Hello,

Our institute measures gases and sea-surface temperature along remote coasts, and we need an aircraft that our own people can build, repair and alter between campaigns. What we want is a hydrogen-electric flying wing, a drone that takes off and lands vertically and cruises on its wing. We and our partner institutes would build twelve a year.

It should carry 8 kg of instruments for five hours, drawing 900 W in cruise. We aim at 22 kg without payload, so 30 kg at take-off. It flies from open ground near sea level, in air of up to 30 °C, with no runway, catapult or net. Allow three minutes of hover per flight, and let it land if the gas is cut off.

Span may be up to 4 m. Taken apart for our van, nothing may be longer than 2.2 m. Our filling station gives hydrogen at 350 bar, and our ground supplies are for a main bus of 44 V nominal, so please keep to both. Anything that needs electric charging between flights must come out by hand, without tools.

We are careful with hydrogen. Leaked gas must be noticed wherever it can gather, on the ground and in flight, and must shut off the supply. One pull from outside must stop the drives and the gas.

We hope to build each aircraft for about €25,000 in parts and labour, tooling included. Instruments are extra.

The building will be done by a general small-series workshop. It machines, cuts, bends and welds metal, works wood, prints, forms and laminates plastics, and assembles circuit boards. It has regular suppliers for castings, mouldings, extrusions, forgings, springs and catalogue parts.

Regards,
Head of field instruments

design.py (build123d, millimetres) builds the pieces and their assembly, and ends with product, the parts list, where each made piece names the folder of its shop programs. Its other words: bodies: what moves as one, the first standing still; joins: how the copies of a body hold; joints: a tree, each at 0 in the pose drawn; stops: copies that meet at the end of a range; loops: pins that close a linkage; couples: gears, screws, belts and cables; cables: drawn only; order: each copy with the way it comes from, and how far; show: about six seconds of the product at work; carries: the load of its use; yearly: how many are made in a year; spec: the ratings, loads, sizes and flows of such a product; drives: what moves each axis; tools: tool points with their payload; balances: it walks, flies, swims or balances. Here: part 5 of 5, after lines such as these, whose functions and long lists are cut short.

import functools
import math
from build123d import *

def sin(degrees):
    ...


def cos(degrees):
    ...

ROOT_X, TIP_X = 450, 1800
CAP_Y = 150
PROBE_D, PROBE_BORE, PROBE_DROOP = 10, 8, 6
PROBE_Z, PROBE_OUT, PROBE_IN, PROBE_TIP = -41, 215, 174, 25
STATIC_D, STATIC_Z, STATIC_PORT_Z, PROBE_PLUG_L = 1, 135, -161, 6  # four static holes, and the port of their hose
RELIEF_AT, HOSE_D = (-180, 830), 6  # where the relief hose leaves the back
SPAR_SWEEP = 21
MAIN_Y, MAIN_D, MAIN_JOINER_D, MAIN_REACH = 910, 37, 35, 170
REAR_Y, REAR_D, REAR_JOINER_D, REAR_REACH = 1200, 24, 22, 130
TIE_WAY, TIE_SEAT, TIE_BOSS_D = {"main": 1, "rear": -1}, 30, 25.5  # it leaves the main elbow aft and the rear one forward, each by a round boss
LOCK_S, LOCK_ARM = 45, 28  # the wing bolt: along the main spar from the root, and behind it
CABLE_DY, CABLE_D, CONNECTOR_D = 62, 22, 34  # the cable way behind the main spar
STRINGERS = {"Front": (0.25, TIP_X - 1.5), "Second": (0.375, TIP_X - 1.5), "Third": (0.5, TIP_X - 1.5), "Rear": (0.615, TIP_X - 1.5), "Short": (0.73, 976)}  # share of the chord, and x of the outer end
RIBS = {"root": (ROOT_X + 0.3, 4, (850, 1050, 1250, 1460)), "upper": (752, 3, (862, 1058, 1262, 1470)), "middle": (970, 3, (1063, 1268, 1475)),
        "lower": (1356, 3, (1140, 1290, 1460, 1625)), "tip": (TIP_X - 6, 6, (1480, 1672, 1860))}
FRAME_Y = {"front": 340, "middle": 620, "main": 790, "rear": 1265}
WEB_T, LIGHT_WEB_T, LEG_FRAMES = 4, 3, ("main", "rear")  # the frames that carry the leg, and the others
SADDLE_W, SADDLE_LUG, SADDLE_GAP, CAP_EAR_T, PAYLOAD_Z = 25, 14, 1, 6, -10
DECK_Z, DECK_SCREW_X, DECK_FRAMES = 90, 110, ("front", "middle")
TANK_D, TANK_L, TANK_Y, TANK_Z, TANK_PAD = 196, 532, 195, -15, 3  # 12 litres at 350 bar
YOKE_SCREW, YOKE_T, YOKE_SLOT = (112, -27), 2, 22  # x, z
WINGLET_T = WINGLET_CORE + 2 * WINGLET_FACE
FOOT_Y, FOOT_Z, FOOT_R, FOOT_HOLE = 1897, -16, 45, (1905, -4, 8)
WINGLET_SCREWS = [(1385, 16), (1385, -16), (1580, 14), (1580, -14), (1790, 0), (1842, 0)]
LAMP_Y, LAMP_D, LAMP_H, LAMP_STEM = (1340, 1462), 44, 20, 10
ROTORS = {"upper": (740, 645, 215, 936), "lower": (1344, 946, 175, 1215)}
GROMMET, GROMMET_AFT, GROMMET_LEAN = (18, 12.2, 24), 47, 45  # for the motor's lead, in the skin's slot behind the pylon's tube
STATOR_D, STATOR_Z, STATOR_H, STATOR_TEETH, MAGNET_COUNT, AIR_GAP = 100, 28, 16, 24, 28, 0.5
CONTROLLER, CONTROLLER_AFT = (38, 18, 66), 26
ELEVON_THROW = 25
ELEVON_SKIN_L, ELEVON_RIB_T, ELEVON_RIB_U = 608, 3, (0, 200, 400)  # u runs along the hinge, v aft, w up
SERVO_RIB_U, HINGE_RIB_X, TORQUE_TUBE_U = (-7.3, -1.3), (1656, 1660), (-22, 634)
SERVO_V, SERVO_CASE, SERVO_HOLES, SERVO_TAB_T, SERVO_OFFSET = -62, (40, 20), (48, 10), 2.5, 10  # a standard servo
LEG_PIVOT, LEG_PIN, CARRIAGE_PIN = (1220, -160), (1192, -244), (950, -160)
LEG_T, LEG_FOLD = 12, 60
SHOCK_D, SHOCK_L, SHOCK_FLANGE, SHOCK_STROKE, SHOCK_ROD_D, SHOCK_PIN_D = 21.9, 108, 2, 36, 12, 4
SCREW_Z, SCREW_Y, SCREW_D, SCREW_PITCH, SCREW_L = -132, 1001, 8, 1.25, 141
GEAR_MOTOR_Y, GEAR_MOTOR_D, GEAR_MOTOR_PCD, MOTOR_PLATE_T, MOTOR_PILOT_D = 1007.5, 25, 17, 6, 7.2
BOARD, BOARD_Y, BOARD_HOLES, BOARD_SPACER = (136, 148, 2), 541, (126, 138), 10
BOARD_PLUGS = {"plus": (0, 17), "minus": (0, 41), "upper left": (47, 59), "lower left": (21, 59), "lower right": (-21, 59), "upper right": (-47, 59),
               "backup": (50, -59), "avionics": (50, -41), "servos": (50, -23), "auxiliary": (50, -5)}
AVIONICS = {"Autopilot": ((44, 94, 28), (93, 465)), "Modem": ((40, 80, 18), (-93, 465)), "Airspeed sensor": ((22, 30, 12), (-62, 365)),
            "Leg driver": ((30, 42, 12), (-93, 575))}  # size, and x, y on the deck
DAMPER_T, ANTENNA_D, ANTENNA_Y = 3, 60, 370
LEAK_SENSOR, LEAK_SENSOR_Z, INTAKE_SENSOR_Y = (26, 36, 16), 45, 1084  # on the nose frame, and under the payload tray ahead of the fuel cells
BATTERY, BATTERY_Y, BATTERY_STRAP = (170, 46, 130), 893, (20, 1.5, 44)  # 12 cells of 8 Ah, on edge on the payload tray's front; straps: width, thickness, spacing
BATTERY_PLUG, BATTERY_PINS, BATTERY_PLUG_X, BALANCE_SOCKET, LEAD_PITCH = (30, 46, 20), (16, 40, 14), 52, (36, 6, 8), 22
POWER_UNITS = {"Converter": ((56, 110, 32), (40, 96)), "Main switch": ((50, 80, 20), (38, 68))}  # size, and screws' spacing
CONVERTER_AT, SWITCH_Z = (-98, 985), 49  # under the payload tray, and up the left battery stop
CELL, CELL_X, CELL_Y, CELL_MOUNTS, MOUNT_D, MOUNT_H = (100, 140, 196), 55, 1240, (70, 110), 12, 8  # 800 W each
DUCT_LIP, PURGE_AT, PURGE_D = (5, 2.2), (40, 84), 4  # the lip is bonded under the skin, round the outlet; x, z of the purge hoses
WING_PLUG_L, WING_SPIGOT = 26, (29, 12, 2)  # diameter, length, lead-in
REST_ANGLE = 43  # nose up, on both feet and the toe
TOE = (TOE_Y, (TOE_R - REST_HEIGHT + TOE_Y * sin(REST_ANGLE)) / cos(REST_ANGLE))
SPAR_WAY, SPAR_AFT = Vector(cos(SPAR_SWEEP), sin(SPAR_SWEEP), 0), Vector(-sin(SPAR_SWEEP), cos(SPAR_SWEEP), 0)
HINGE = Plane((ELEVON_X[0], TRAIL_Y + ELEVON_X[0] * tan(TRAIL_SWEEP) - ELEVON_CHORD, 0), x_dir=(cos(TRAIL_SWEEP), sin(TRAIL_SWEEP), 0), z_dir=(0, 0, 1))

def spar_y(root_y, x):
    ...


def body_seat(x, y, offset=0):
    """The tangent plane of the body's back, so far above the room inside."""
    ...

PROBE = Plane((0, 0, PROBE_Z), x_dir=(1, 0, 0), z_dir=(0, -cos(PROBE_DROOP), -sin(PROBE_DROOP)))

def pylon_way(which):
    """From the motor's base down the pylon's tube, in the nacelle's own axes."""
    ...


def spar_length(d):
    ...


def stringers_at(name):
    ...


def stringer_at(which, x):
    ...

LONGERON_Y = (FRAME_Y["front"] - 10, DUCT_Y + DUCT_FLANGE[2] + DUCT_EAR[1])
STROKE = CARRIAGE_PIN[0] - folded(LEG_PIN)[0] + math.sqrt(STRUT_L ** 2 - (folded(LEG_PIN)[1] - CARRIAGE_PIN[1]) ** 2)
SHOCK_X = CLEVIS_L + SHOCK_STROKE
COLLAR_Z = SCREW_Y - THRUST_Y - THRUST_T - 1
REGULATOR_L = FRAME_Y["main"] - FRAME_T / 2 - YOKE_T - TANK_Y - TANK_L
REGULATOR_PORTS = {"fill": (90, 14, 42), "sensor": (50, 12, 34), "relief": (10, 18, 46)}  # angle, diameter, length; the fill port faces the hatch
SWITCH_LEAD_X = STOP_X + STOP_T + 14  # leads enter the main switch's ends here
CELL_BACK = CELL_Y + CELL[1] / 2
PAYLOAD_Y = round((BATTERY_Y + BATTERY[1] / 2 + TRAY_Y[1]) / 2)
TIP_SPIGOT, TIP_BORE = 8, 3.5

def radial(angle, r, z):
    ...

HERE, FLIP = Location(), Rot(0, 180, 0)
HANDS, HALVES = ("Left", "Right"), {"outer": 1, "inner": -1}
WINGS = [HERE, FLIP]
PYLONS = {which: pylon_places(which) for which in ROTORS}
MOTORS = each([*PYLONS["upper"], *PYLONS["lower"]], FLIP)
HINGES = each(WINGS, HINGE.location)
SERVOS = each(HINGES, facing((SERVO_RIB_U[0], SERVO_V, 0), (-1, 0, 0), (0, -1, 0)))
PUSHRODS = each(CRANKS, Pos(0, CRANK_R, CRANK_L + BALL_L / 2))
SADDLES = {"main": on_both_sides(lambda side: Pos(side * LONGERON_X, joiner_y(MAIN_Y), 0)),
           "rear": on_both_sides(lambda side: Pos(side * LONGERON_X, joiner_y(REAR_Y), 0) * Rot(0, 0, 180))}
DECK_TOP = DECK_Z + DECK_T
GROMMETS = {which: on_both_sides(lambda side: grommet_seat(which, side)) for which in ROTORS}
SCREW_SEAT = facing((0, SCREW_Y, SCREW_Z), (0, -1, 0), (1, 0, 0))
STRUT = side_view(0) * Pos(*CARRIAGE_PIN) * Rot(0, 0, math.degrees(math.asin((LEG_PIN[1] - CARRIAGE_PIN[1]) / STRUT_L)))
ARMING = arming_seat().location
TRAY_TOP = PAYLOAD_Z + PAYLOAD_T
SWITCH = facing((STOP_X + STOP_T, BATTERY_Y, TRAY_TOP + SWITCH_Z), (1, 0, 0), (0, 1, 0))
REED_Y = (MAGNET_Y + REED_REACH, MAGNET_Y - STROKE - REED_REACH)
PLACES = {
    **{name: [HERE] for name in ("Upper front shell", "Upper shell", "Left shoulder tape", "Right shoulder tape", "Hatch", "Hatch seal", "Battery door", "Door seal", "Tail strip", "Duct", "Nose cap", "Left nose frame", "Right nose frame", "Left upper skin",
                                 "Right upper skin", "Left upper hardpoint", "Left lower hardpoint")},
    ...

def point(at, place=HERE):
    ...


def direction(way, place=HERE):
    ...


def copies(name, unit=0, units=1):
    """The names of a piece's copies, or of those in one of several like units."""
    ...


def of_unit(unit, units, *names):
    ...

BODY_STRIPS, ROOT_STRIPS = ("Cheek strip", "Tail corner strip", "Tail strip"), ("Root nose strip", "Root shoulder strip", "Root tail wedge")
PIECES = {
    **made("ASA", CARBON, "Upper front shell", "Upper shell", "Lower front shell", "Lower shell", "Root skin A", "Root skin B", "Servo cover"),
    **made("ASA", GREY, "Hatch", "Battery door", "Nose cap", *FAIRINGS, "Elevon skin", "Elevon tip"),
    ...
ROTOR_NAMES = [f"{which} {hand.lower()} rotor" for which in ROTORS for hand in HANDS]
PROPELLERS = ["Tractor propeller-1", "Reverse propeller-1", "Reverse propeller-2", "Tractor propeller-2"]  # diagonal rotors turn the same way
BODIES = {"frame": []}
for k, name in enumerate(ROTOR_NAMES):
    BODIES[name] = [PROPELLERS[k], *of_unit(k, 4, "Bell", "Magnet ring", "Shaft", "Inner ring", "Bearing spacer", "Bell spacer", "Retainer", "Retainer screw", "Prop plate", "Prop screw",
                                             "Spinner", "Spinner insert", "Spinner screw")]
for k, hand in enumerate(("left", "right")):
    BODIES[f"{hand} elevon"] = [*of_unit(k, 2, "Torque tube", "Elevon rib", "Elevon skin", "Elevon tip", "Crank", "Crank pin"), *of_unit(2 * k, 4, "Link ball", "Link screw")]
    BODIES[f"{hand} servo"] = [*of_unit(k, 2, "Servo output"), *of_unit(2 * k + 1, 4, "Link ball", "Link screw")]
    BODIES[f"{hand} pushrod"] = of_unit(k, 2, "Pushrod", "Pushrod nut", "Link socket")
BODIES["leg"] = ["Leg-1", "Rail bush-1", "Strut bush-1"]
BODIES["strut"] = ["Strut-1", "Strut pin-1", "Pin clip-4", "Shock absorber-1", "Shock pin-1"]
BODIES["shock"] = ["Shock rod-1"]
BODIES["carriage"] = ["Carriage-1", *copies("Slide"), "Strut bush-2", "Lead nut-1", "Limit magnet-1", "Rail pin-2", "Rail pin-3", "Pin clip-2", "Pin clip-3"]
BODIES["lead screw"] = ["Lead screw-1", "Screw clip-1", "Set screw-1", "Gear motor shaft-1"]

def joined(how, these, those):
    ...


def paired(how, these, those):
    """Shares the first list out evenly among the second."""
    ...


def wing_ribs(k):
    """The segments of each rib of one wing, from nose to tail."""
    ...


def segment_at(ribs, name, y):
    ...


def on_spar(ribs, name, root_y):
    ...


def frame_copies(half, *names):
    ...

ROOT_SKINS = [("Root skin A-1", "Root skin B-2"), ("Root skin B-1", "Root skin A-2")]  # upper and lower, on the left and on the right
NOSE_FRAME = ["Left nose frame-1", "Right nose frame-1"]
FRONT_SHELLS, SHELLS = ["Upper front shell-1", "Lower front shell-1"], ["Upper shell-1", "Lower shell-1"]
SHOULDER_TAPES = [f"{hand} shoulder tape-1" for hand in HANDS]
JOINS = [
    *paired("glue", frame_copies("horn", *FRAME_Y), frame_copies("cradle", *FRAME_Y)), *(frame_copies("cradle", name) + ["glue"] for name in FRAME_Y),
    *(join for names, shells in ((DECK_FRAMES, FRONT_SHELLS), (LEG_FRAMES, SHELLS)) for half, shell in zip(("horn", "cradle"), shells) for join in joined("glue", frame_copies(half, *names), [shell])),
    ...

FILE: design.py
for k, hand in enumerate(HANDS):
    n, ribs, skins = k + 1, wing_ribs(k), [f"{hand} upper skin-1", f"{hand} lower skin-1"]
    stub = [f"Root rib {part}-{n + 2}" for part in ("nose", "front", "rear", "tail")]
    JOINS += joined("glue", [f"Longeron-{n}"], [*(f"{hand} {name} cradle-1" for name in FRAME_Y), f"Main saddle-{n}", f"Rear saddle-{n}"])
    JOINS += joined("glue", [f"Rail-{n}"], [f"{hand} main cradle-1", f"{hand} rear cradle-1"])
    for name, segment in (("Main", stub[1]), ("Rear", stub[2])):
        JOINS += joined("glue", [f"{name} sleeve-{n}"], [segment, f"{name} stub-{n}"]) + joined("glue", [f"{name} elbow-{n}"], [f"{name} joiner-1", f"{name} stub-{n}", f"Elbow tie-{n}"])
    JOINS += joined("glue", of_unit(k, 2, *ROOT_STRIPS), ROOT_SKINS[k])
    JOINS += joined("glue", stub, ROOT_SKINS[k]) + paired("glue", ROOT_SKINS[k], FRONT_SHELLS) + paired("glue", ROOT_SKINS[k], SHELLS)
    JOINS += [[f"Wing socket-{n}", stub[1], "glue"], [f"Wing plug-{n}", ribs["root"][1], "glue"]]
    JOINS += [[a, b, "glue"] for segments in (stub, *ribs.values()) for a, b in zip(segments, segments[1:])]
    JOINS += joined("glue", [*(segment for segments in ribs.values() for segment in segments), *of_unit(k, 2, "Servo rib", "Hinge rib", "Nose tube", "Cove web")], skins) + [skins + ["glue"]]
    JOINS += joined("glue", [f"Nose tube-{n}"], [segments[0] for segments in ribs.values()]) + [[f"Cove web-{n}", f"Servo rib-{n}", "glue"], [f"Wing tongue-{n}", stub[1], "glue"]]
    for which in STRINGERS:
        pair = copies(f"{which} stringer", k, 2)
        JOINS += paired("glue", pair, skins[::(1, -1)[k]]) + joined("glue", pair, [segment_at(ribs, name, stringer_at(which, RIBS[name][0]).Y) for name in RIBS if which in stringers_at(name)])
    JOINS += joined("glue", [f"Main spar-{n}"], [*(on_spar(ribs, name, MAIN_Y) for name in RIBS), f"Wing lock-{n}"])
    JOINS += joined("glue", [f"Rear spar-{n}"], [*(on_spar(ribs, name, REAR_Y) for name in RIBS), f"Servo rib-{n}", f"Hinge rib-{n}"])
    JOINS += [[copy, segment_at(ribs, "tip", y), "press"] for copy, (y, _) in zip(copies("Winglet insert", k, 2), WINGLET_SCREWS)]
    JOINS += joined("glue", [("Red lamp-1", "Green lamp-1")[k], f"White lamp-{n}"], [f"Winglet-{n}"]) + joined("glue", copies("Winglet face", k, 2), of_unit(k, 2, "Winglet", "Foot shoe"))
    JOINS += [[f"Cover frame-{n}", skins[0], "glue"]] + joined("glue", copies("Elevon skin", k, 2), of_unit(k, 2, "Elevon rib", "Elevon tip"))
    for which, panel in zip(ROTORS, skins):
        pylon_tube, mount, halves = f"{which.title()} pylon tube-{n}", f"{which.title()} motor mount-{n}", [f"{hand} {which} {half} fairing-1" for half in HALVES]
        JOINS += joined("glue", [pylon_tube], [ribs[which][1], mount]) + joined("glue", halves, [mount, panel]) + [halves + ["glue"]]


def hinge(name, on, place, at, axis, **more):
    return {"name": name, "type": "hinge", "on": on, "moves": name, "at": point(at, place), "axis": direction(axis, place), **more}


# Loaded, and with its wiring, the craft weighs 345 N. The upper rotors stand further from the centre of mass, and give 0.82 of the lower ones' thrust.
# A lower one gives 94 N in hover (4540 rpm, 3.5 N m), 138 N at lift-off on the slant, and 160 N at full power (5920 rpm, 6 N m, 3.7 kW).
# Full power is 582 N in all: at the angle of rest it lifts 397 N, and 377 N at 30 C or 500 m up.
JOINTS = [hinge(name, "frame", place, (0, 0, STATOR_Z), (0, 0, 1)) for name, place in zip(ROTOR_NAMES, MOTORS)]
LOOPS, DRIVES = [], [{"joint": name, "by": of_unit(k, 4, "Stator", "Magnet ring"), "rated": 4, "peak": 6, "speed": 35500} for k, name in enumerate(ROTOR_NAMES)]
for k, hand in enumerate(("left", "right")):
    JOINTS += [hinge(f"{hand} elevon", "frame", HINGES[k], (0, 0, 0), (1, 0, 0), range=[-ELEVON_THROW, ELEVON_THROW]),
               hinge(f"{hand} pushrod", f"{hand} elevon", PUSHRODS[k], (0, 0, 0), (0, 0, 1)), hinge(f"{hand} servo", "frame", SERVOS[k], (0, 0, 5), (0, 0, -1))]
    LOOPS.append({"between": [f"{hand} pushrod", f"{hand} servo"], "at": point((-SERVO_V, 0, 0), PUSHRODS[k]), "axis": direction((0, 0, 1), PUSHRODS[k])})
    DRIVES.append({"joint": f"{hand} elevon", "by": of_unit(k, 2, "Servo case", "Servo output"), "rated": 2, "peak": 3.4, "speed": 400})
JOINTS += [hinge("leg", "frame", HERE, (0, *LEG_PIVOT), (-1, 0, 0), range=[0, LEG_FOLD], after={"shock": 0}), hinge("strut", "leg", HERE, (0, *LEG_PIN), (1, 0, 0)),
           {"name": "shock", "type": "slide", "on": "strut", "moves": "shock", "at": point((SHOCK_X, 0, 0), STRUT), "axis": direction((1, 0, 0), STRUT), "range": [0, SHOCK_STROKE],
            "after": {"carriage": 0}, "holds_by": ["Shock absorber-1", "Shock rod-1"]},
           {"name": "carriage", "type": "slide", "on": "frame", "moves": "carriage", "at": point((0, *CARRIAGE_PIN)), "axis": direction((0, -1, 0)), "range": [0, round(STROKE, 2)], "after": {"shock": 0}},
           hinge("lead screw", "frame", SCREW_SEAT, (0, 0, COLLAR_Z), (0, 0, -1))]
LOOPS.append({"between": ["shock", "carriage"], "at": point((0, *CARRIAGE_PIN)), "axis": direction((1, 0, 0))})
# Tipping from upright onto the leg brings about 100 J, and 173 J with the stroke used up, which the shock absorber takes: the strut sees 5.4 kN at most, the toe 570 N, and the leg 57% of its yield stress.
# The leg moves in flight only, in 22 s. It has no brake: the greased screw locks itself
DRIVES.append({"joint": "leg", "by": ["Gear motor-1", "Gear motor shaft-1"], "rated": 40, "peak": 125, "speed": 3, "brake": True})  # 430 N and 1350 N at the carriage, on a lever of 94


def put(name, way=(0, 0, 1), travel=25, only=None):
    """The steps for a piece's copies, or for some of them; way is in the piece's own axes."""
    ways = {}
    for copy in only or copies(name):
        ways.setdefault(tuple(direction(way, PLACES[name][int(copy.split("-")[1]) - 1])), []).append(copy)
    return [{"put": these, "from": list(along), "travel": travel} for along, these in ways.items()]


def bring(these, way=(0, 0, 1), travel=25, place=HERE):
    """One step; way is in the airframe's axes, or in those of place."""
    return [{"put": [these] if isinstance(these, str) else these, "from": direction(way, place), "travel": travel}]


def group(name, steps, way, travel, place=HERE):
    return [{"group": name, "steps": steps}, *bring("@" + name, way, travel, place)]


UP, DOWN, FORE, AFT, LEFT, RIGHT = (0, 0, 1), (0, 0, -1), (0, -1, 0), (0, 1, 0), (1, 0, 0), (-1, 0, 0)


def frame_steps(name):
    k = list(FRAME_Y).index(name)
    steps = [step for copy in (*frame_copies("cradle", name), *frame_copies("horn", name)) for step in bring(copy, AFT, 30)]
    steps += put("Hatch insert", only=copies("Hatch insert", k, 4))
    if name in DECK_FRAMES:
        steps += put("Deck insert", only=copies("Deck insert", k, 2))
    if name not in LEG_FRAMES:
        return steps + put("Strap insert", only=copies("Strap insert", k, 2))
    return steps + (put("Yoke insert") + bring("Keel plate-1", FORE) if name == "main" else bring("Rear keel plate-1", AFT))


def leg_steps():
    along = (0, CARRIAGE_PIN[0] - LEG_PIN[0], CARRIAGE_PIN[1] - LEG_PIN[1])
    carriage = [*bring("Carriage-1"), *bring("Strut bush-2", LEFT), *put("Lead nut"), *put("Limit magnet")]
    strut = [*bring("Strut-1"), *bring(["Shock absorber-1", "Shock rod-1"], along, SHOCK_L + 10), *put("Shock pin", travel=30)]
    screw = [*bring("Thrust block-1"), *put("Thrust bush"), *bring("Lead screw-1", AFT, 135), *put("Screw clip", (1, 0, 0))]
    motor = [*bring("Motor plate-1"), *bring(["Gear motor-1", "Gear motor shaft-1"], AFT), *put("Gear motor screw")]
    return [*bring("Leg-1"), *bring(["Rail bush-1", "Strut bush-1"], LEFT), *group("strut", strut, along, 60), *put("Strut pin", travel=35), *put("Pin clip", (1, 0, 0), only=["Pin clip-4"]),
            *group("carriage", carriage, along, 40), *group("screw", screw, AFT, 110), *group("gear motor", motor, AFT, 20), *put("Set screw"), *put("Slide"),
            *bring("Rail-1", LEFT), *bring(copies("Rail block"), RIGHT), *bring("Rail-2", RIGHT), *put("Rail screw"), *put("Plate screw"), *put("Rail pin", travel=40),
            *put("Pin clip", (1, 0, 0), only=copies("Pin clip")[:3]), *put("Limit switch")]


def elevon_steps(k):
    def mine(name, way=UP, travel=25):
        return put(name, way, travel, copies(name, k, 2))

    hand, place = HANDS[k].lower(), HINGES[k]
    servo = [*mine("Servo rib"), *mine("Servo insert"), *mine("Inner hinge bush"), *bring(of_unit(k, 2, "Servo case", "Servo output"), RIGHT, 40, place), *mine("Servo screw")]
    links = [step for end, way in ((0, AFT), (1, FORE)) for step in bring(of_unit(2 * k + end, 4, "Link socket", "Link ball"), way, 15, place)]
    return [*mine("Torque tube"), *(step for copy, u in reversed([*zip(copies("Elevon rib", k, 2), ELEVON_RIB_U)]) for step in bring(copy, RIGHT, u + 40, place)),
            *bring(f"Elevon tip-{k + 1}", LEFT, 40, place), *mine("Elevon skin"), *group(f"{hand} servo rib", servo, RIGHT, 30, place), *mine("Crank"), *mine("Crank pin"),
            *group(f"{hand} pushrod", [*mine("Pushrod"), *mine("Pushrod nut", DOWN, 15), *links], RIGHT, 15, place), *mine("Link screw"),
            *group(f"{hand} hinge rib", [*mine("Hinge rib"), *mine("Outer hinge bush")], LEFT, 20, place)]


def motor_steps(k):
    def mine(name, way=UP, travel=25):
        return put(name, way, travel, copies(name, k, 4))

    place = MOTORS[k]
    rear, front = (of_unit(2 * k + end, 8, "Outer ring", "Inner ring") for end in (0, 1))
    bell = [*mine("Bell"), *mine("Magnet ring", DOWN, 45), *mine("Shaft", UP, 65), *mine("Bell spacer", DOWN, 50)]
    return [*mine("Motor base"), *bring(rear, DOWN, 30, place), *mine("Bearing spacer", UP, 40), *bring(front, UP, 15, place), *mine("Stator"),
            *group(f"bell {k + 1}", bell, UP, 50, place), *mine("Retainer", DOWN), *mine("Retainer screw"), *mine("Controller bracket", DOWN), *mine("Bracket screw"), *mine("Controller", FORE, 45)]

def wing_steps(k):
    def mine(name, way=UP, travel=25):
        return put(name, way, travel, copies(name, k, 2))

    hand, n, ribs, place = HANDS[k], k + 1, wing_ribs(k), WINGS[k]
    steps = mine("Main spar")
    for name in ("upper", "middle", "lower", "tip"):
        steps += bring(on_spar(ribs, name, MAIN_Y), SPAR_WAY, round((TIP_X + 40 - RIBS[name][0]) / cos(SPAR_SWEEP)), place)
    steps += group(f"{hand.lower()} wing lock", mine("Wing lock") + mine("Wing lock insert"), -SPAR_WAY, LOCK_S + 20, place) + bring(ribs["root"][1], -SPAR_WAY, 25, place)
    for name, segments in ribs.items():
        first = segments.index(on_spar(ribs, name, MAIN_Y))
        steps += [step for copy in segments[:first] + segments[first + 1:] for step in bring(copy, SPAR_WAY, 25, place)]
    steps += mine("Rear spar", DOWN, spar_length(REAR_D) + 10) + mine("Wing plug", DOWN, 35) + mine("Winglet insert")
    steps += group(f"{hand.lower()} elevon", elevon_steps(k), SPAR_AFT, 60, place) + bring(f"Cove web-{n}", UP, 45)
    for side, way in enumerate((UP, DOWN)):
        steps += bring([copies(f"{which} stringer", k, 2)[side] for which in STRINGERS], way, 15, place)
    steps += bring(f"Nose tube-{n}", FORE, 25)
    panel = [*bring(f"{hand} upper skin-1"), *group(f"{hand.lower()} cover frame", mine("Cover frame") + mine("Cover insert"), DOWN, 20)]
    steps += group(f"{hand.lower()} upper panel", panel, UP, 60) + bring(f"{hand} lower skin-1", DOWN, 60) + mine("Servo cover") + mine("Cover screw")
    for m, which in enumerate(ROTORS):
        title, motor, out = which.title(), 2 * m + k, -pylon_way(which)
        nacelle = [*mine(f"{title} motor mount"), *put("Motor post", only=copies("Motor post", motor, 4)),
                   *(step for half in HALVES for step in put(f"{hand} {which} {half} fairing", UP, 70))]
        steps += put("Grommet", only=copies("Grommet", motor, 4)) + mine(f"{title} pylon tube", DOWN, 110) + group(f"nacelle {motor + 1}", nacelle, out, 330, PYLONS[which][k])
        steps += group(f"motor {motor + 1}", motor_steps(motor), UP, 100, MOTORS[motor]) + put("Motor screw", travel=80, only=copies("Motor screw", motor, 4))
    plies = [*zip(copies("Winglet face", k, 2), (RIGHT, LEFT)), *zip(copies("Spike strip", k, 2), (LEFT, RIGHT))]
    winglet = [*bring(f"Winglet-{n}"), *bring(f"Foot shoe-{n}", LEFT), *(step for copy, way in plies for step in bring(copy, way))]
    return steps + group(f"{hand.lower()} winglet", winglet, LEFT, 25, place) + mine("Winglet screw") + put(("Red lamp", "Green lamp")[k]) + mine("White lamp")


def stub_steps(k):
    n, place = k + 1, WINGS[k]
    elbows = bring(f"Main elbow-{n}") + bring(f"Elbow tie-{n}", AFT, TIE_SEAT + 10) + bring(f"Rear elbow-{n}", AFT, TIE_SEAT + 10)
    steps = group(f"{HANDS[k].lower()} elbows", elbows, LEFT, 60, place) + bring(of_unit(k, 2, "Main stub", "Rear stub"), SPAR_WAY, 60, place)
    for copy, travel in ((f"Main sleeve-{n}", MAIN_REACH + 35), (f"Rear sleeve-{n}", REAR_REACH + 35), (f"Root rib front-{n + 2}", MAIN_REACH + 35),
                         (f"Root rib rear-{n + 2}", REAR_REACH + 35), (f"Root rib nose-{n + 2}", 25), (f"Root rib tail-{n + 2}", 25), (f"Wing socket-{n}", 40)):
        steps += bring(copy, SPAR_WAY, travel, place)
    return steps + bring(f"Wing tongue-{n}", -SPAR_WAY, 60, place)


def lower_skin_steps(skin_copy, fittings, travel):
    """A lower skin takes what is bonded along its rims before it goes on."""
    return group(skin_copy[:-2].lower(), [*bring(skin_copy), *(step for copy in fittings for step in bring(copy))], DOWN, travel)


def stop_steps(k):
    switch = put("Main switch") + put("Switch screw") if k == 0 else []
    return group(f"battery stop {k + 1}", [*bring(f"Battery stop-{k + 1}"), *put("Stop insert", only=copies("Stop insert", k, 2)), *switch], UP, 25)


def saddle_steps(name, k):
    number = 2 * (name == "Rear") + k
    place = SADDLES[name.lower()][k]
    nuts = [step for copy, way in zip(copies("Saddle nut", number, 4), (AFT, FORE)) for step in bring(copy, way, 30, place)]
    return group(f"{name.lower()} saddle {k + 1}", [*bring(f"{name} saddle-{k + 1}"), *bring(f"Payload insert-{number + 1}"), *nuts], AFT, round(LONGERON_Y[1] + 50 - place.position.Y))


DECK_STEPS = [*put("Deck"), *put("Board spacer"), *put("Spacer screw"), *put("Power board"), *put("Board screw"),
              *bring(of_unit(0, 1, "Antenna", "Damper", "Modem", "Airspeed sensor", "Leg driver"), UP, 40), *put("Autopilot", travel=40)]
TRAY_STEPS = [*put("Payload tray"), *put("Converter"), *put("Converter screw"), *stop_steps(0), *stop_steps(1), *put("Stop screw"), *put("Battery pad", travel=100), *put("Leak sensor", only=["Leak sensor-3"])]
CELL_STEPS = [*put("Cell tray"), *(step for k in (0, 1) for step in group(f"fuel cell {k + 1}", bring(f"Fuel cell-{k + 1}") + bring(copies("Cell mount", k, 2), DOWN) + bring(f"Intake filter-{k + 1}", FORE), UP, 25)), *put("Mount nut")]
ORDER = [
    *({"group": f"{hand.lower()} wing", "steps": wing_steps(k)} for k, hand in enumerate(HANDS)),
    *frame_steps("main"), *bring(copies("Longeron"), AFT, 480), *group("middle frame", frame_steps("middle"), FORE, 330), *group("front frame", frame_steps("front"), FORE, 50),
    *(step for name in ("Main", "Rear") for k in (0, 1) for step in saddle_steps(name, k)),
    *group("leg", leg_steps(), AFT, 500), *group("rear frame", frame_steps("rear"), AFT, 80), *group("duct", put("Duct") + put("Duct gasket") + put("Duct ear"), AFT, 25),
    *bring(["Main joiner-1", "Rear joiner-1"], UP, 220), *bring(of_unit(0, 1, "Main saddle cap", "Rear saddle cap"), UP, 40), *put("Saddle screw"), *stub_steps(0), *stub_steps(1),
    *group("fuel cells", CELL_STEPS, UP, 260), *put("Tray screw"), *group("payload tray", TRAY_STEPS, UP, 260), *put("Payload screw"), {"put": ["Yoke-1"], "path": [[20 * c for c in direction(FORE)], [240 * c for c in direction(UP)]]}, *put("Yoke screw"),
    *group("cylinder", [*put("Cylinder"), *put("Regulator"), *bring("Cylinder pad-1", FORE, 180), *bring("Cylinder pad-2", AFT, 210)], UP, 300),
    *put("Leak sensor", only=["Leak sensor-2"]), *put("Cylinder strap", travel=200), *put("Strap screw"), *group("deck", DECK_STEPS, UP, 100), *put("Deck screw"),
    *lower_skin_steps("Lower shell-1", [FRONT_SHELLS[1], "Belly tape-1", *of_unit(0, 1, *BODY_STRIPS)], 1020),
    *group("nose frame", bring(NOSE_FRAME[0]) + bring(NOSE_FRAME[1], AFT) + put("Leak sensor", only=["Leak sensor-1"]), UP, 230),
    *group("upper shell", bring(SHELLS[0]) + bring(FRONT_SHELLS[0], FORE) + bring(SHOULDER_TAPES, DOWN) + put("Rim nut", DOWN) + bring("Hatch seal-1"), UP, 200),
    *(step for k, (_, lower) in enumerate(ROOT_SKINS) for step in lower_skin_steps(lower, of_unit(k, 2, *ROOT_STRIPS), 130)), *bring([upper for upper, _ in ROOT_SKINS], UP, 130),
    *bring("Nose cap-1", FORE, 40), *group("probe", put("Probe tube") + put("Probe plug", DOWN) + put("Probe tip"), UP, PROBE_IN + 10, PROBE.location), *put("Beacon"), *bring(["Arming socket-1", "Arming plug-1"], UP, 45, ARMING),
    *group("hatch", put("Hatch") + put("Door nut", DOWN) + put("Door seal"), UP, 110),
    *put("Battery", travel=230), {"put": copies("Battery strap"), "in_place": "threaded"}, *put("Battery plug", travel=100), *put("Battery door"),
    *put("Hatch washer"), *put("Hatch screw"), *put("Rim screw"), *put("Door screw"),
    *(step for hand, place in zip(HANDS, WINGS) for step in bring(f"@{hand.lower()} wing", SPAR_WAY, MAIN_REACH + 20, place)), *put("Wing bolt", travel=80),
    *bring(PROPELLERS, FORE, 30), *put("Prop plate"), *put("Prop screw"),
    *(step for k in range(4) for step in group(f"spinner {k + 1}", bring(f"Spinner-{k + 1}") + put("Spinner insert", only=copies("Spinner insert", k, 4)), FORE, 45)), *put("Spinner screw"),
]


def cable(d, colour, *points):
    points = [Vector(p) for p in points]
    ways = [points[min(k + 1, len(points) - 1)] - points[max(k - 1, 0)] for k in range(len(points))]
    return {"d": d, "finish": f"{colour} rubber", "through": [["frame", point(p), direction(way)] for p, way in zip(points, ways)]}


def harness(cores, across, *points):
    """Leads that run side by side; a core is its diameter, its colour, and its place along and square to the way across."""
    points, across, frames = [Vector(p) for p in points], Vector(across), []
    for k, p in enumerate(points):
        way = (points[min(k + 1, len(points) - 1)] - points[max(k - 1, 0)]).normalized()
        across = (across - way * across.dot(way)).normalized()
        frames.append((p, across, way.cross(across)))
    return [cable(d, colour, *(p + u * a + v * b for p, u, v in frames)) for d, colour, a, b in cores]


def spot(place, *at):
    return (place * Pos(*at)).position


def from_board(plug, rise=18):
    return [spot(PLACES["Power board"][0], *BOARD_PLUGS[plug], BOARD[2] + z) for z in (0, rise)]


def on_unit(name, dx=0, dy=0, rise=12):
    """Onto a unit's lid."""
    height = {**AVIONICS, **POWER_UNITS}[name][0][2]
    return [spot(PLACES[name][0], dx, dy, height + z) for z in (rise, 0)]


def into_converter(end, dx, z, reach=20):
    """Into its front (-1) or its back (1)."""
    x, y = CONVERTER_AT
    return [(x + dx, y + end * (POWER_UNITS["Converter"][0][1] / 2 + out), z) for out in (reach, 0)]


def into_switch(z, reach=15):
    """Into its front."""
    return [spot(SWITCH, -SWITCH_SIZE[0] / 2 - out, z - TRAY_TOP - SWITCH_Z, SWITCH_SIZE[2] / 2) for out in (reach, 0)]


def under_switch(dy):
    """Up through the payload tray, and into its bottom."""
    return [(SWITCH_LEAD_X, BATTERY_Y + dy, z) for z in (PAYLOAD_Z - 3, TRAY_TOP + SWITCH_Z - SWITCH_SIZE[1] / 2)]


def from_regulator(port, reach):
    angle, _, length = REGULATOR_PORTS[port]
    return [spot(PLACES["Regulator"][0] * radial(angle, length, REGULATOR_L / 2), 0, 0, out) for out in (0, reach)]


def cable_way(x, dy=0, z=0):
    return tuple(Vector(x, spar_y(MAIN_Y + CABLE_DY, x), z) + SPAR_AFT * dy)


SWITCH_SIZE = POWER_UNITS["Main switch"][0]
LEAD_D, MAIN_LEAD_D = 5.5, 10  # silicone leads of 6 and 25 mm2
PAIR = [(LEAD_D, "red", 2.85, 0), (LEAD_D, "black", -2.85, 0)]
FEED, CELL_LEADS = [*PAIR, (3, "grey", 0, 3.4)], [*PAIR, (4.5, "grey", 0, 4.3)]
CELL_FRONT, CELL_PORT_Z = CELL_Y - CELL[1] / 2, -92
LOOP_R, LOOP_AT = 23, (-1, 124)  # in the nacelle's tail: the motor draws out until its plug is in the open


def service_loop(place):
    turns = [(5 - 13 * a / 360, LOOP_AT[0] + LOOP_R * sin(a), LOOP_AT[1] + LOOP_R * cos(a)) for a in range(0, 451, 45)]
    return [spot(place, *p) for p in (*turns, *((turns[-1][0], turns[-1][1] + 2, CONTROLLER_AFT + CONTROLLER[2] + aft) for aft in (14, 0)))]


def side_cables(side):
    """One wing's cables, the leads that reach its socket, and the hoses of its fuel cell."""
    def these(*points):
        return [(side * x, y, z) for x, y, z in points]

    def from_edge(which):
        return [spot(PLACES["Power board"][0], BOARD_PLUGS[f"{which} {HANDS[k].lower()}"][0], BOARD[1] / 2 + out, BOARD[2] + 5) for out in (-2, 25)]

    k = int(side < 0)
    socket, plug = (ROOT_X + s * cos(SPAR_SWEEP) for s in (-WING_PLUG_L, WING_PLUG_L))
    ribs = [RIBS[name][0] + 2 for name in ("upper", "middle", "lower")]
    upper_x, lower_x = ROTORS["upper"][0], ROTORS["lower"][0]
    upper, lower = ([spot(GROMMETS[which][k], 0, 0, z) for z in (-3, GROMMET[2] / 2, GROMMET[2] + 3)] for which in ROTORS)
    over_board = [(101, 520, 153), (110, 560, 155)] if side > 0 else [(72, 474, 157), (0, 474, 158), (-70, 520, 150), (-95, 570, 146)]
    return [
        *harness(PAIR, LEFT, *from_edge("upper"), *these((68, 705, 120), (98, 770, 126), (122, 820, 112), (168, 868, 74), (220, 898, 42), (290, 914, 19), cable_way(370, 0, 7), cable_way(socket, 0, 7))),
        *harness(PAIR, LEFT, *from_edge("lower"), *these((48, 710, 110), (84, 775, 110), (112, 822, 94), (160, 866, 54), (215, 896, 30), (290, 914, 9), cable_way(370, 0, -7), cable_way(socket, 0, -7))),
        cable(5, "grey", *on_unit("Autopilot", 8 * side, 24 + 16 * side, 16)[::-1], *over_board, *these((112, 620, 150), (108, 700, 144), (108, 790, 142), (135, 840, 120), (190, 888, 76),
                                                                                                  (275, 922, 30), cable_way(370, 11), cable_way(socket, 11))),
        *harness(FEED, (0, side, 0), *these(cable_way(plug, 0, 9), cable_way(520, 0, 12), (590, 1008, 25), (660, 996, 26), (708, 982, 21), (730, 964, 17)), *upper,
                 *these((upper_x, 895, 74), (upper_x, 855, 106), (upper_x, 808, 145), (upper_x - 2 * side, 790, 184)), *service_loop(PYLONS["upper"][k])),
        *harness(FEED, (0, side, 0), *these(*(cable_way(x, 0, -4) for x in (plug, 620, *ribs[:2], 1010)), (1060, 1178, -19), (1110, 1163, -25), (1180, 1160, -20), (1270, 1192, -6), (1312, 1214, -4), (1332, 1224, -9)), *lower,
                 *these((lower_x, 1176, -64), (lower_x, 1135, -94), (lower_x, 1103, -126)), *service_loop(PYLONS["lower"][k])),
        cable(4.5, "grey", *these(*(cable_way(x, 6, 4) for x in (plug, 620, *ribs[:2], 1030)), (1085, 1290, 12), *(HINGE.from_local_coords(p) for p in SERVO_LEAD))),
        cable(3, "grey", *these(*(cable_way(x, -6, 4) for x in (plug, 620, *ribs, 1480)), (1560, 1375, 20), (1630, 1360, 22), (1700, LAMP_Y[0], 14), (1765, LAMP_Y[0], 0), (TIP_X - 10, LAMP_Y[0], 0))),
        cable(3, "grey", *these(*(cable_way(x, -1, 3) for x in (plug, 620, *ribs, 1600)), (1765, LAMP_Y[1], 0), (TIP_X - 10, LAMP_Y[1], 0))),
        cable(HOSE_D, "blue", *these((4, 802, -25), (7, 805, -44), (14, 835, -72), (20, 1000, -90), (20, 1130, CELL_PORT_Z), (20, CELL_FRONT, CELL_PORT_Z))),
        cable(PURGE_D, "blue", *these(*((PURGE_AT[0], CELL_BACK + aft, PURGE_AT[1]) for aft in (0, 30)), (PURGE_AT[0], 1400, 92), (PURGE_AT[0], 1450, 112))),
    ]


# The servo's lead leaves its bottom, and has the slack to follow it out through rib and cover; in the hinge's axes
SERVO_LEAD = [(30, -165, 17), (42, -128, 17), (70, -100, 10), (120, -85, 4), (142, -58, 0), (118, -36, 0), (82, -48, 0), (55, -72, 0), (36, -80, 0), (SERVO_RIB_U[0] + 28, -80, 0)]
LEAD_LANE, LEAD_Z = 98, 40  # the main leads' way forward, and their height at the main switch


def main_leads(colour, plug, side):
    """From the battery to the main switch, and from there over the main joiner to the board."""
    start, top = spot(PLACES["Battery plug"][0], BATTERY_PLUG[0] / 2, side * LEAD_PITCH / 2, BATTERY_PLUG[2] / 2), TRAY_TOP + SWITCH_Z + SWITCH_SIZE[1] / 2
    r, lane, z, lug = SWITCH_LEAD_X - start.X - 2, LEAD_LANE + side * LEAD_PITCH / 2, LEAD_Z + side * 8, from_board(plug)[0]
    return [cable(MAIN_LEAD_D, colour, start, *(start + Vector(2 + r * sin(a), 0, r * cos(a) - r) for a in (0, 30, 60, 80, 90)), (SWITCH_LEAD_X, start.Y, top)),
            cable(MAIN_LEAD_D, colour, *into_switch(z)[::-1], ((lane + LEAD_LANE) / 2, 822, z), (lane, 789, z + 3), (lane, 750, 66), (lane, 705, 94), (lane, lug.Y + 90, 122),
                  *((lane - 45 + 45 * cos(a), lug.Y + 45 - 45 * sin(a), z) for a, z in ((10, 139), (50, 144))), *(lug + Vector(38 - 38 * cos(a), 0, 38 * sin(a)) for a in (90, 60, 30, 10, 0)))]


# The bus is 44 V: from the battery (fused 400 A) through the main switch, and from the fuel cells through the converter (36 A, fused 50 A). It carries 153 A in hover and 346 A for the seconds of take-off, on 25 mm2.
# The arming plug carries no power. One of its loops holds the main switch on, the other the converter and the gas valve: pulled, it stops the drives, every rail and the gas.
# Bus, each branch fused 125 A: four motor controllers, 44 A in hover and limited to 100 A, by two leads of 6 mm2 and a CAN pair through wing plugs and pylons. Three leads of 6 mm2 run on to each stator.
# No encoders, no brakes.
# 12 V 5 A, fused: both servos (3 A), by the autopilot's rail and the grey wing leads.
# 12 V 5 A, fused: the leg's driver with gear motor and two limit switches, the lamps and the beacon (3.9 A).
# 5 V 5 A twice, each fused and with a lead to its own input of the autopilot; either one carries autopilot, receiver, modem, airspeed sensor and the nose's leak sensor (1.6 A).
# The converter runs each fuel cell's fans, purge valve and thermistor by the grey lead beside its power leads, and the regulator's pressure sensor and valve, which shuts without power.
# It also feeds and reads the leak sensors at the crown and ahead of the fuel cells. A leak at any of the three sensors shuts the valve, and the craft lands on its battery.
# Converter and main switch report gas, current and voltage to the autopilot by CAN.
# The blue lines are hoses: hydrogen to each fuel cell, purge into the duct, relief out through the skin, and the probe's total and static pressure; the static one goes on to the barometer.
# Grey leads have several cores, and all leads end in keyed plugs or bolted lugs
CABLES = [
    *main_leads("red", "plus", 1), *main_leads("black", "minus", -1),
    *harness(PAIR, UP, *into_converter(-1, 0, -34, 15)[::-1], (-84, 892, -38), (-50, 886, -42), (40, 888, -44), (76, 888, -43), (96, 888, -33), *under_switch(-5)),
    *harness(CELL_LEADS, LEFT, (-CELL_X, CELL_FRONT, CELL_PORT_Z), (-CELL_X, 1150, CELL_PORT_Z), (-78, 1105, -66), (-106, 1078, -38), *into_converter(1, -12, -32, 15)),
    *harness(CELL_LEADS, LEFT, (CELL_X, CELL_FRONT, CELL_PORT_Z), (CELL_X, 1152, CELL_PORT_Z), (38, 1122, -82), (-10, 1095, -74), (-60, 1068, -76), (-88, 1040, -70), *on_unit("Converter", 0, 40, 10)),
    cable(4.5, "grey", *(spot(ARMING, 0, 0, z) for z in (-32, -42)), (104, 1364, 48), (110, 1338, 52), (113, 1300, 88), (113, 1263, 98), (115, 1220, 75), (116, 1165, 5), (114, 1120, -22),
          (110, 1050, -26), (105, 970, -30), (SWITCH_LEAD_X, 924, -30), (SWITCH_LEAD_X, 909, -25), *under_switch(10.5)),
    cable(3, "grey", *into_converter(-1, 20, -32, 12)[::-1], (-70, 903, -33), (-45, 897, -34), (60, 897, -33), (86, 897, -31), (99, 897, -24), *under_switch(3.5)),
    cable(3, "grey", *(spot(PLACES["Leak sensor"][1], 0, -LEAK_SENSOR[1] / 2 - out, LEAK_SENSOR[2] / 2) for out in (0, 25)), (44, 778, 65), (54, 780, 24), (59, 790, 3), (59, 806, -18), (56, 828, -29),
          (48, 870, -26), (32, 920, -21), (0, 942, -19), *((CONVERTER_AT[0] + POWER_UNITS["Converter"][0][0] / 2 + out, 945, -18) for out in (20, 0))),
    cable(3, "grey", *(spot(PLACES["Leak sensor"][2], LEAK_SENSOR[0] / 2 + out, 0, LEAK_SENSOR[2] / 2) for out in (0, 20)), (-56, 1082, -18), (-72, 1073, -18), *into_converter(1, 20, -18, 16)),
    cable(3, "grey", *on_unit("Autopilot", 17, 28)[::-1], (111, 504, 147), (114, 530, 142), (116, 575, 114), (115, 620, 104), (119, 700, 70), (119, 788, 26), (113, 825, 23), (105, 846, 21), *into_switch(18, 9)),
    cable(3, "grey", *into_converter(-1, 22, -18)[::-1], (-66, 875, -24), (-48, 837, -28), (-32, 810, -20), (-20, 803, TANK_Z), (0.5 - YOKE_SLOT / 2, 803, TANK_Z)),
    cable(3, "grey", *from_regulator("sensor", 8), (-36, 768, 24), (-46, 790, 17), (-56, 808, -10), (-66, 835, -28), (-78, 880, -22), *into_converter(-1, 14, -18)),
    *side_cables(1), *side_cables(-1),
    *(cable(LEAD_D, "black", *(spot(place, x, y, z) for y, z in ((41, STATOR_Z - 3.5), (41, 14), (40, 0), (35.5, -13), (31, -CONTROLLER_AFT)))) for place in MOTORS for x in (-10, 0, 10)),
    cable(4.5, "grey", *from_board("avionics", 22), (60, 495, 146), (76, 486, 148), *on_unit("Autopilot", -10, 16)),
    cable(4.5, "grey", *from_board("backup", 22), (58, 479, 145), (72, 474, 147), *on_unit("Autopilot", -14, 6)),
    cable(4.5, "grey", *from_board("servos", 22), (60, 516, 146), (78, 511, 148), *on_unit("Autopilot", -6, 42)),
    cable(4.5, "grey", *from_board("auxiliary", 12), (32, 535, 132), (-50, 540, 134), (-76, 552, 131), *on_unit("Leg driver", 6, -14)),
    cable(3, "grey", *on_unit("Autopilot", 0, -2)[::-1], (80, 462, 148), (50, 464, 148), (-50, 500, 130), (-86, 535, 130), (-95, 552, 128), *on_unit("Leg driver", -3, -14)),
    cable(3, "grey", *on_unit("Autopilot", 0, -16)[::-1], (80, 448, 148), (50, 447, 147), (-55, 445, 136), (-84, 445, 132), *on_unit("Modem", 0, -20)),
    cable(3, "grey", *on_unit("Autopilot", -10, -38)[::-1], (77, 416, 146), (66, 400, 135), (56, 388, 110), (42, 374, 99), (ANTENNA_D / 2 - 1, ANTENNA_Y, DECK_TOP + 4)),
    cable(3, "grey", *on_unit("Autopilot", -4, -28)[::-1], (77, 433, 148), (45, 424, 146), (-30, 400, 130), (-56, 382, 126), *on_unit("Airspeed sensor", 0, 8)),
    cable(3, "grey", *on_unit("Autopilot", 8, -38)[::-1], (99, 415, 146), (92, 392, 140), (72, 340, 116), (45, 270, 100), (20, 210, 78), *(spot(PLACES["Leak sensor"][0], 0, 0, LEAK_SENSOR[2] + out) for out in (12, 0))),
    cable(4.5, "grey", *on_unit("Leg driver", 4, 14)[::-1], (-91, 610, 124), (-98, 660, 100), (-104, 730, 55), (-102, 790, 10), (-92, 812, -35), (-70, 850, -75), (-45, 930, -98), (-10, 1030, -102),
          (0, 1080, -100), (0, 1096, -116), (0, 1080, SCREW_Z), (0, GEAR_MOTOR_Y + 52, SCREW_Z)),
    *(cable(2.5, "grey", (18, y, SCREW_Z + 4), (18, y, -110), (8, y - 10, -100), (-48, 826 + 2 * dx, -88), (-92, 806 + dx, -42), (-108 + dx, 790, 0), (-112 + dx, 730, 50), (-106 + dx, 660, 98),
            (-100 + dx, 622, 120), (-98 + dx, 600, 127), *on_unit("Leg driver", dx - 4, 14)) for y, dx in zip(REED_Y, (0, -5))),
    cable(2.5, "grey", *on_unit("Leg driver", -10, -8)[::-1], (-108, 545, 124), (-110, 450, 120), (-92, 335, 104), (-95, 250, 40), (-70, 185, -40), (-60, CAP_Y, -55), (-22, 95, -50), (-8, 68, -41),
          *(spot(PLACES["Beacon"][0], 0, 0, z) for z in (-24, -16))),
    cable(HOSE_D, "blue", *from_regulator("relief", 14), (-82, 768, 12), (-108, 790, 44), (-142, 812, 78), *(spot(body_seat(*RELIEF_AT).location, 0, 0, z) for z in (-18, 1))),
    cable(TIP_BORE, "blue", *(spot(PROBE.location, 0, 0, z) for z in (PROBE_OUT - PROBE_TIP - TIP_SPIGOT, 0, 10 - PROBE_IN, -PROBE_IN)), (-1, 183, -18), (-4, 190, -4), (-14, 194, 28), (-28, 213, 66),
          (-50, 262, 98), (-66, 320, 101), (-66, 350, 99)),
    cable(TIP_BORE, "blue", *(spot(PROBE.location, 0, y, STATIC_PORT_Z) for y in (PROBE_BORE / 2, 14)), (-2, 172, 10), (-8, 186, 34), (-20, 208, 72), (-42, 262, 102), (-58, 320, 101), (-58, 350, 99)),
    cable(TIP_BORE, "blue", (-58, 380, 99), (-58, 390, 99), (-42, 406, 101), (20, 406, 103), (55, 398, 104), (78, 396, 105), (88, 408, 106), (88, 418, 106)),
]

THRUST, TOE_LOAD, FOOT_LOAD = 160, 570, 320  # newtons: a rotor at full power; the toe and a foot as the loaded craft tips from upright onto its leg, unbraked (160 and 90 at rest)
SPIN = dict(zip(ROTOR_NAMES, (1, -1, -1, 1)))


def flight(turns, left, right, leg):
    return {**{name: 360 * turns * way for name, way in SPIN.items()}, "left elevon": left, "right elevon": -right, "leg": leg, "shock": 0}


product = {
    "name": "VALAQ 360 hydrogen VTOL flying wing",
    "yearly": 12,
    "balances": True,
    "pieces": PIECES,
    "bodies": BODIES,
    "joins": JOINS,
    "joints": JOINTS,
    "loops": LOOPS,
    "couples": [{"follows": "lead screw", "drive": "carriage", "ratio": 360 / SCREW_PITCH, "between": ["Lead screw-1", "Lead nut-1"]}],
    "stops": [{"joint": "carriage", "at": 0, "between": ["Slide-1", "Rail-1"]}, {"joint": "carriage", "at": round(STROKE, 2), "between": ["Slide-1", "Rail-1"]},
              *({"joint": "shock", "at": at, "between": ["Shock rod-1", "Shock absorber-1"]} for at in (0, SHOCK_STROKE))],
    "drives": DRIVES,
    "tools": [{"on": "Payload tray-1", "at": point((0, PAYLOAD_Y, TRAY_TOP)), "payload_kg": 8}],
    "cables": CABLES,
    "order": ORDER,
    "show": [{"light": True, "seconds": 0.3},
             {"move": flight(2, ELEVON_THROW, ELEVON_THROW, 0), "seconds": 1.2, "steady": True},
             {"move": flight(6, -ELEVON_THROW, -ELEVON_THROW, LEG_FOLD), "seconds": 1.8, "steady": True},
             {"move": flight(9, ELEVON_THROW, -ELEVON_THROW, LEG_FOLD), "seconds": 1.2, "steady": True},
             {"move": flight(13, 0, 0, 0), "seconds": 1.8, "steady": True}],
    "carries": [{"on": ["Payload tray-1"], "newtons": 80}],
    "spec": {"grams": 22000, "volts": 44, "watts": 900, "run_hours": 5,
             "loads": [*({"on": copy, "newtons": THRUST, "way": direction(FORE)} for copy in copies("Motor base")[::2]),
                       {"on": "Leg-1", "newtons": TOE_LOAD, "way": list(UP), "at": point((0, *TOE))},
                       {"on": "Foot shoe-1", "newtons": FOOT_LOAD, "way": list(UP), "at": point((TIP_X + WINGLET_T / 2, FOOT_Y + FOOT_R * sin(REST_ANGLE), FOOT_Z - FOOT_R * cos(REST_ANGLE)))}]},
}
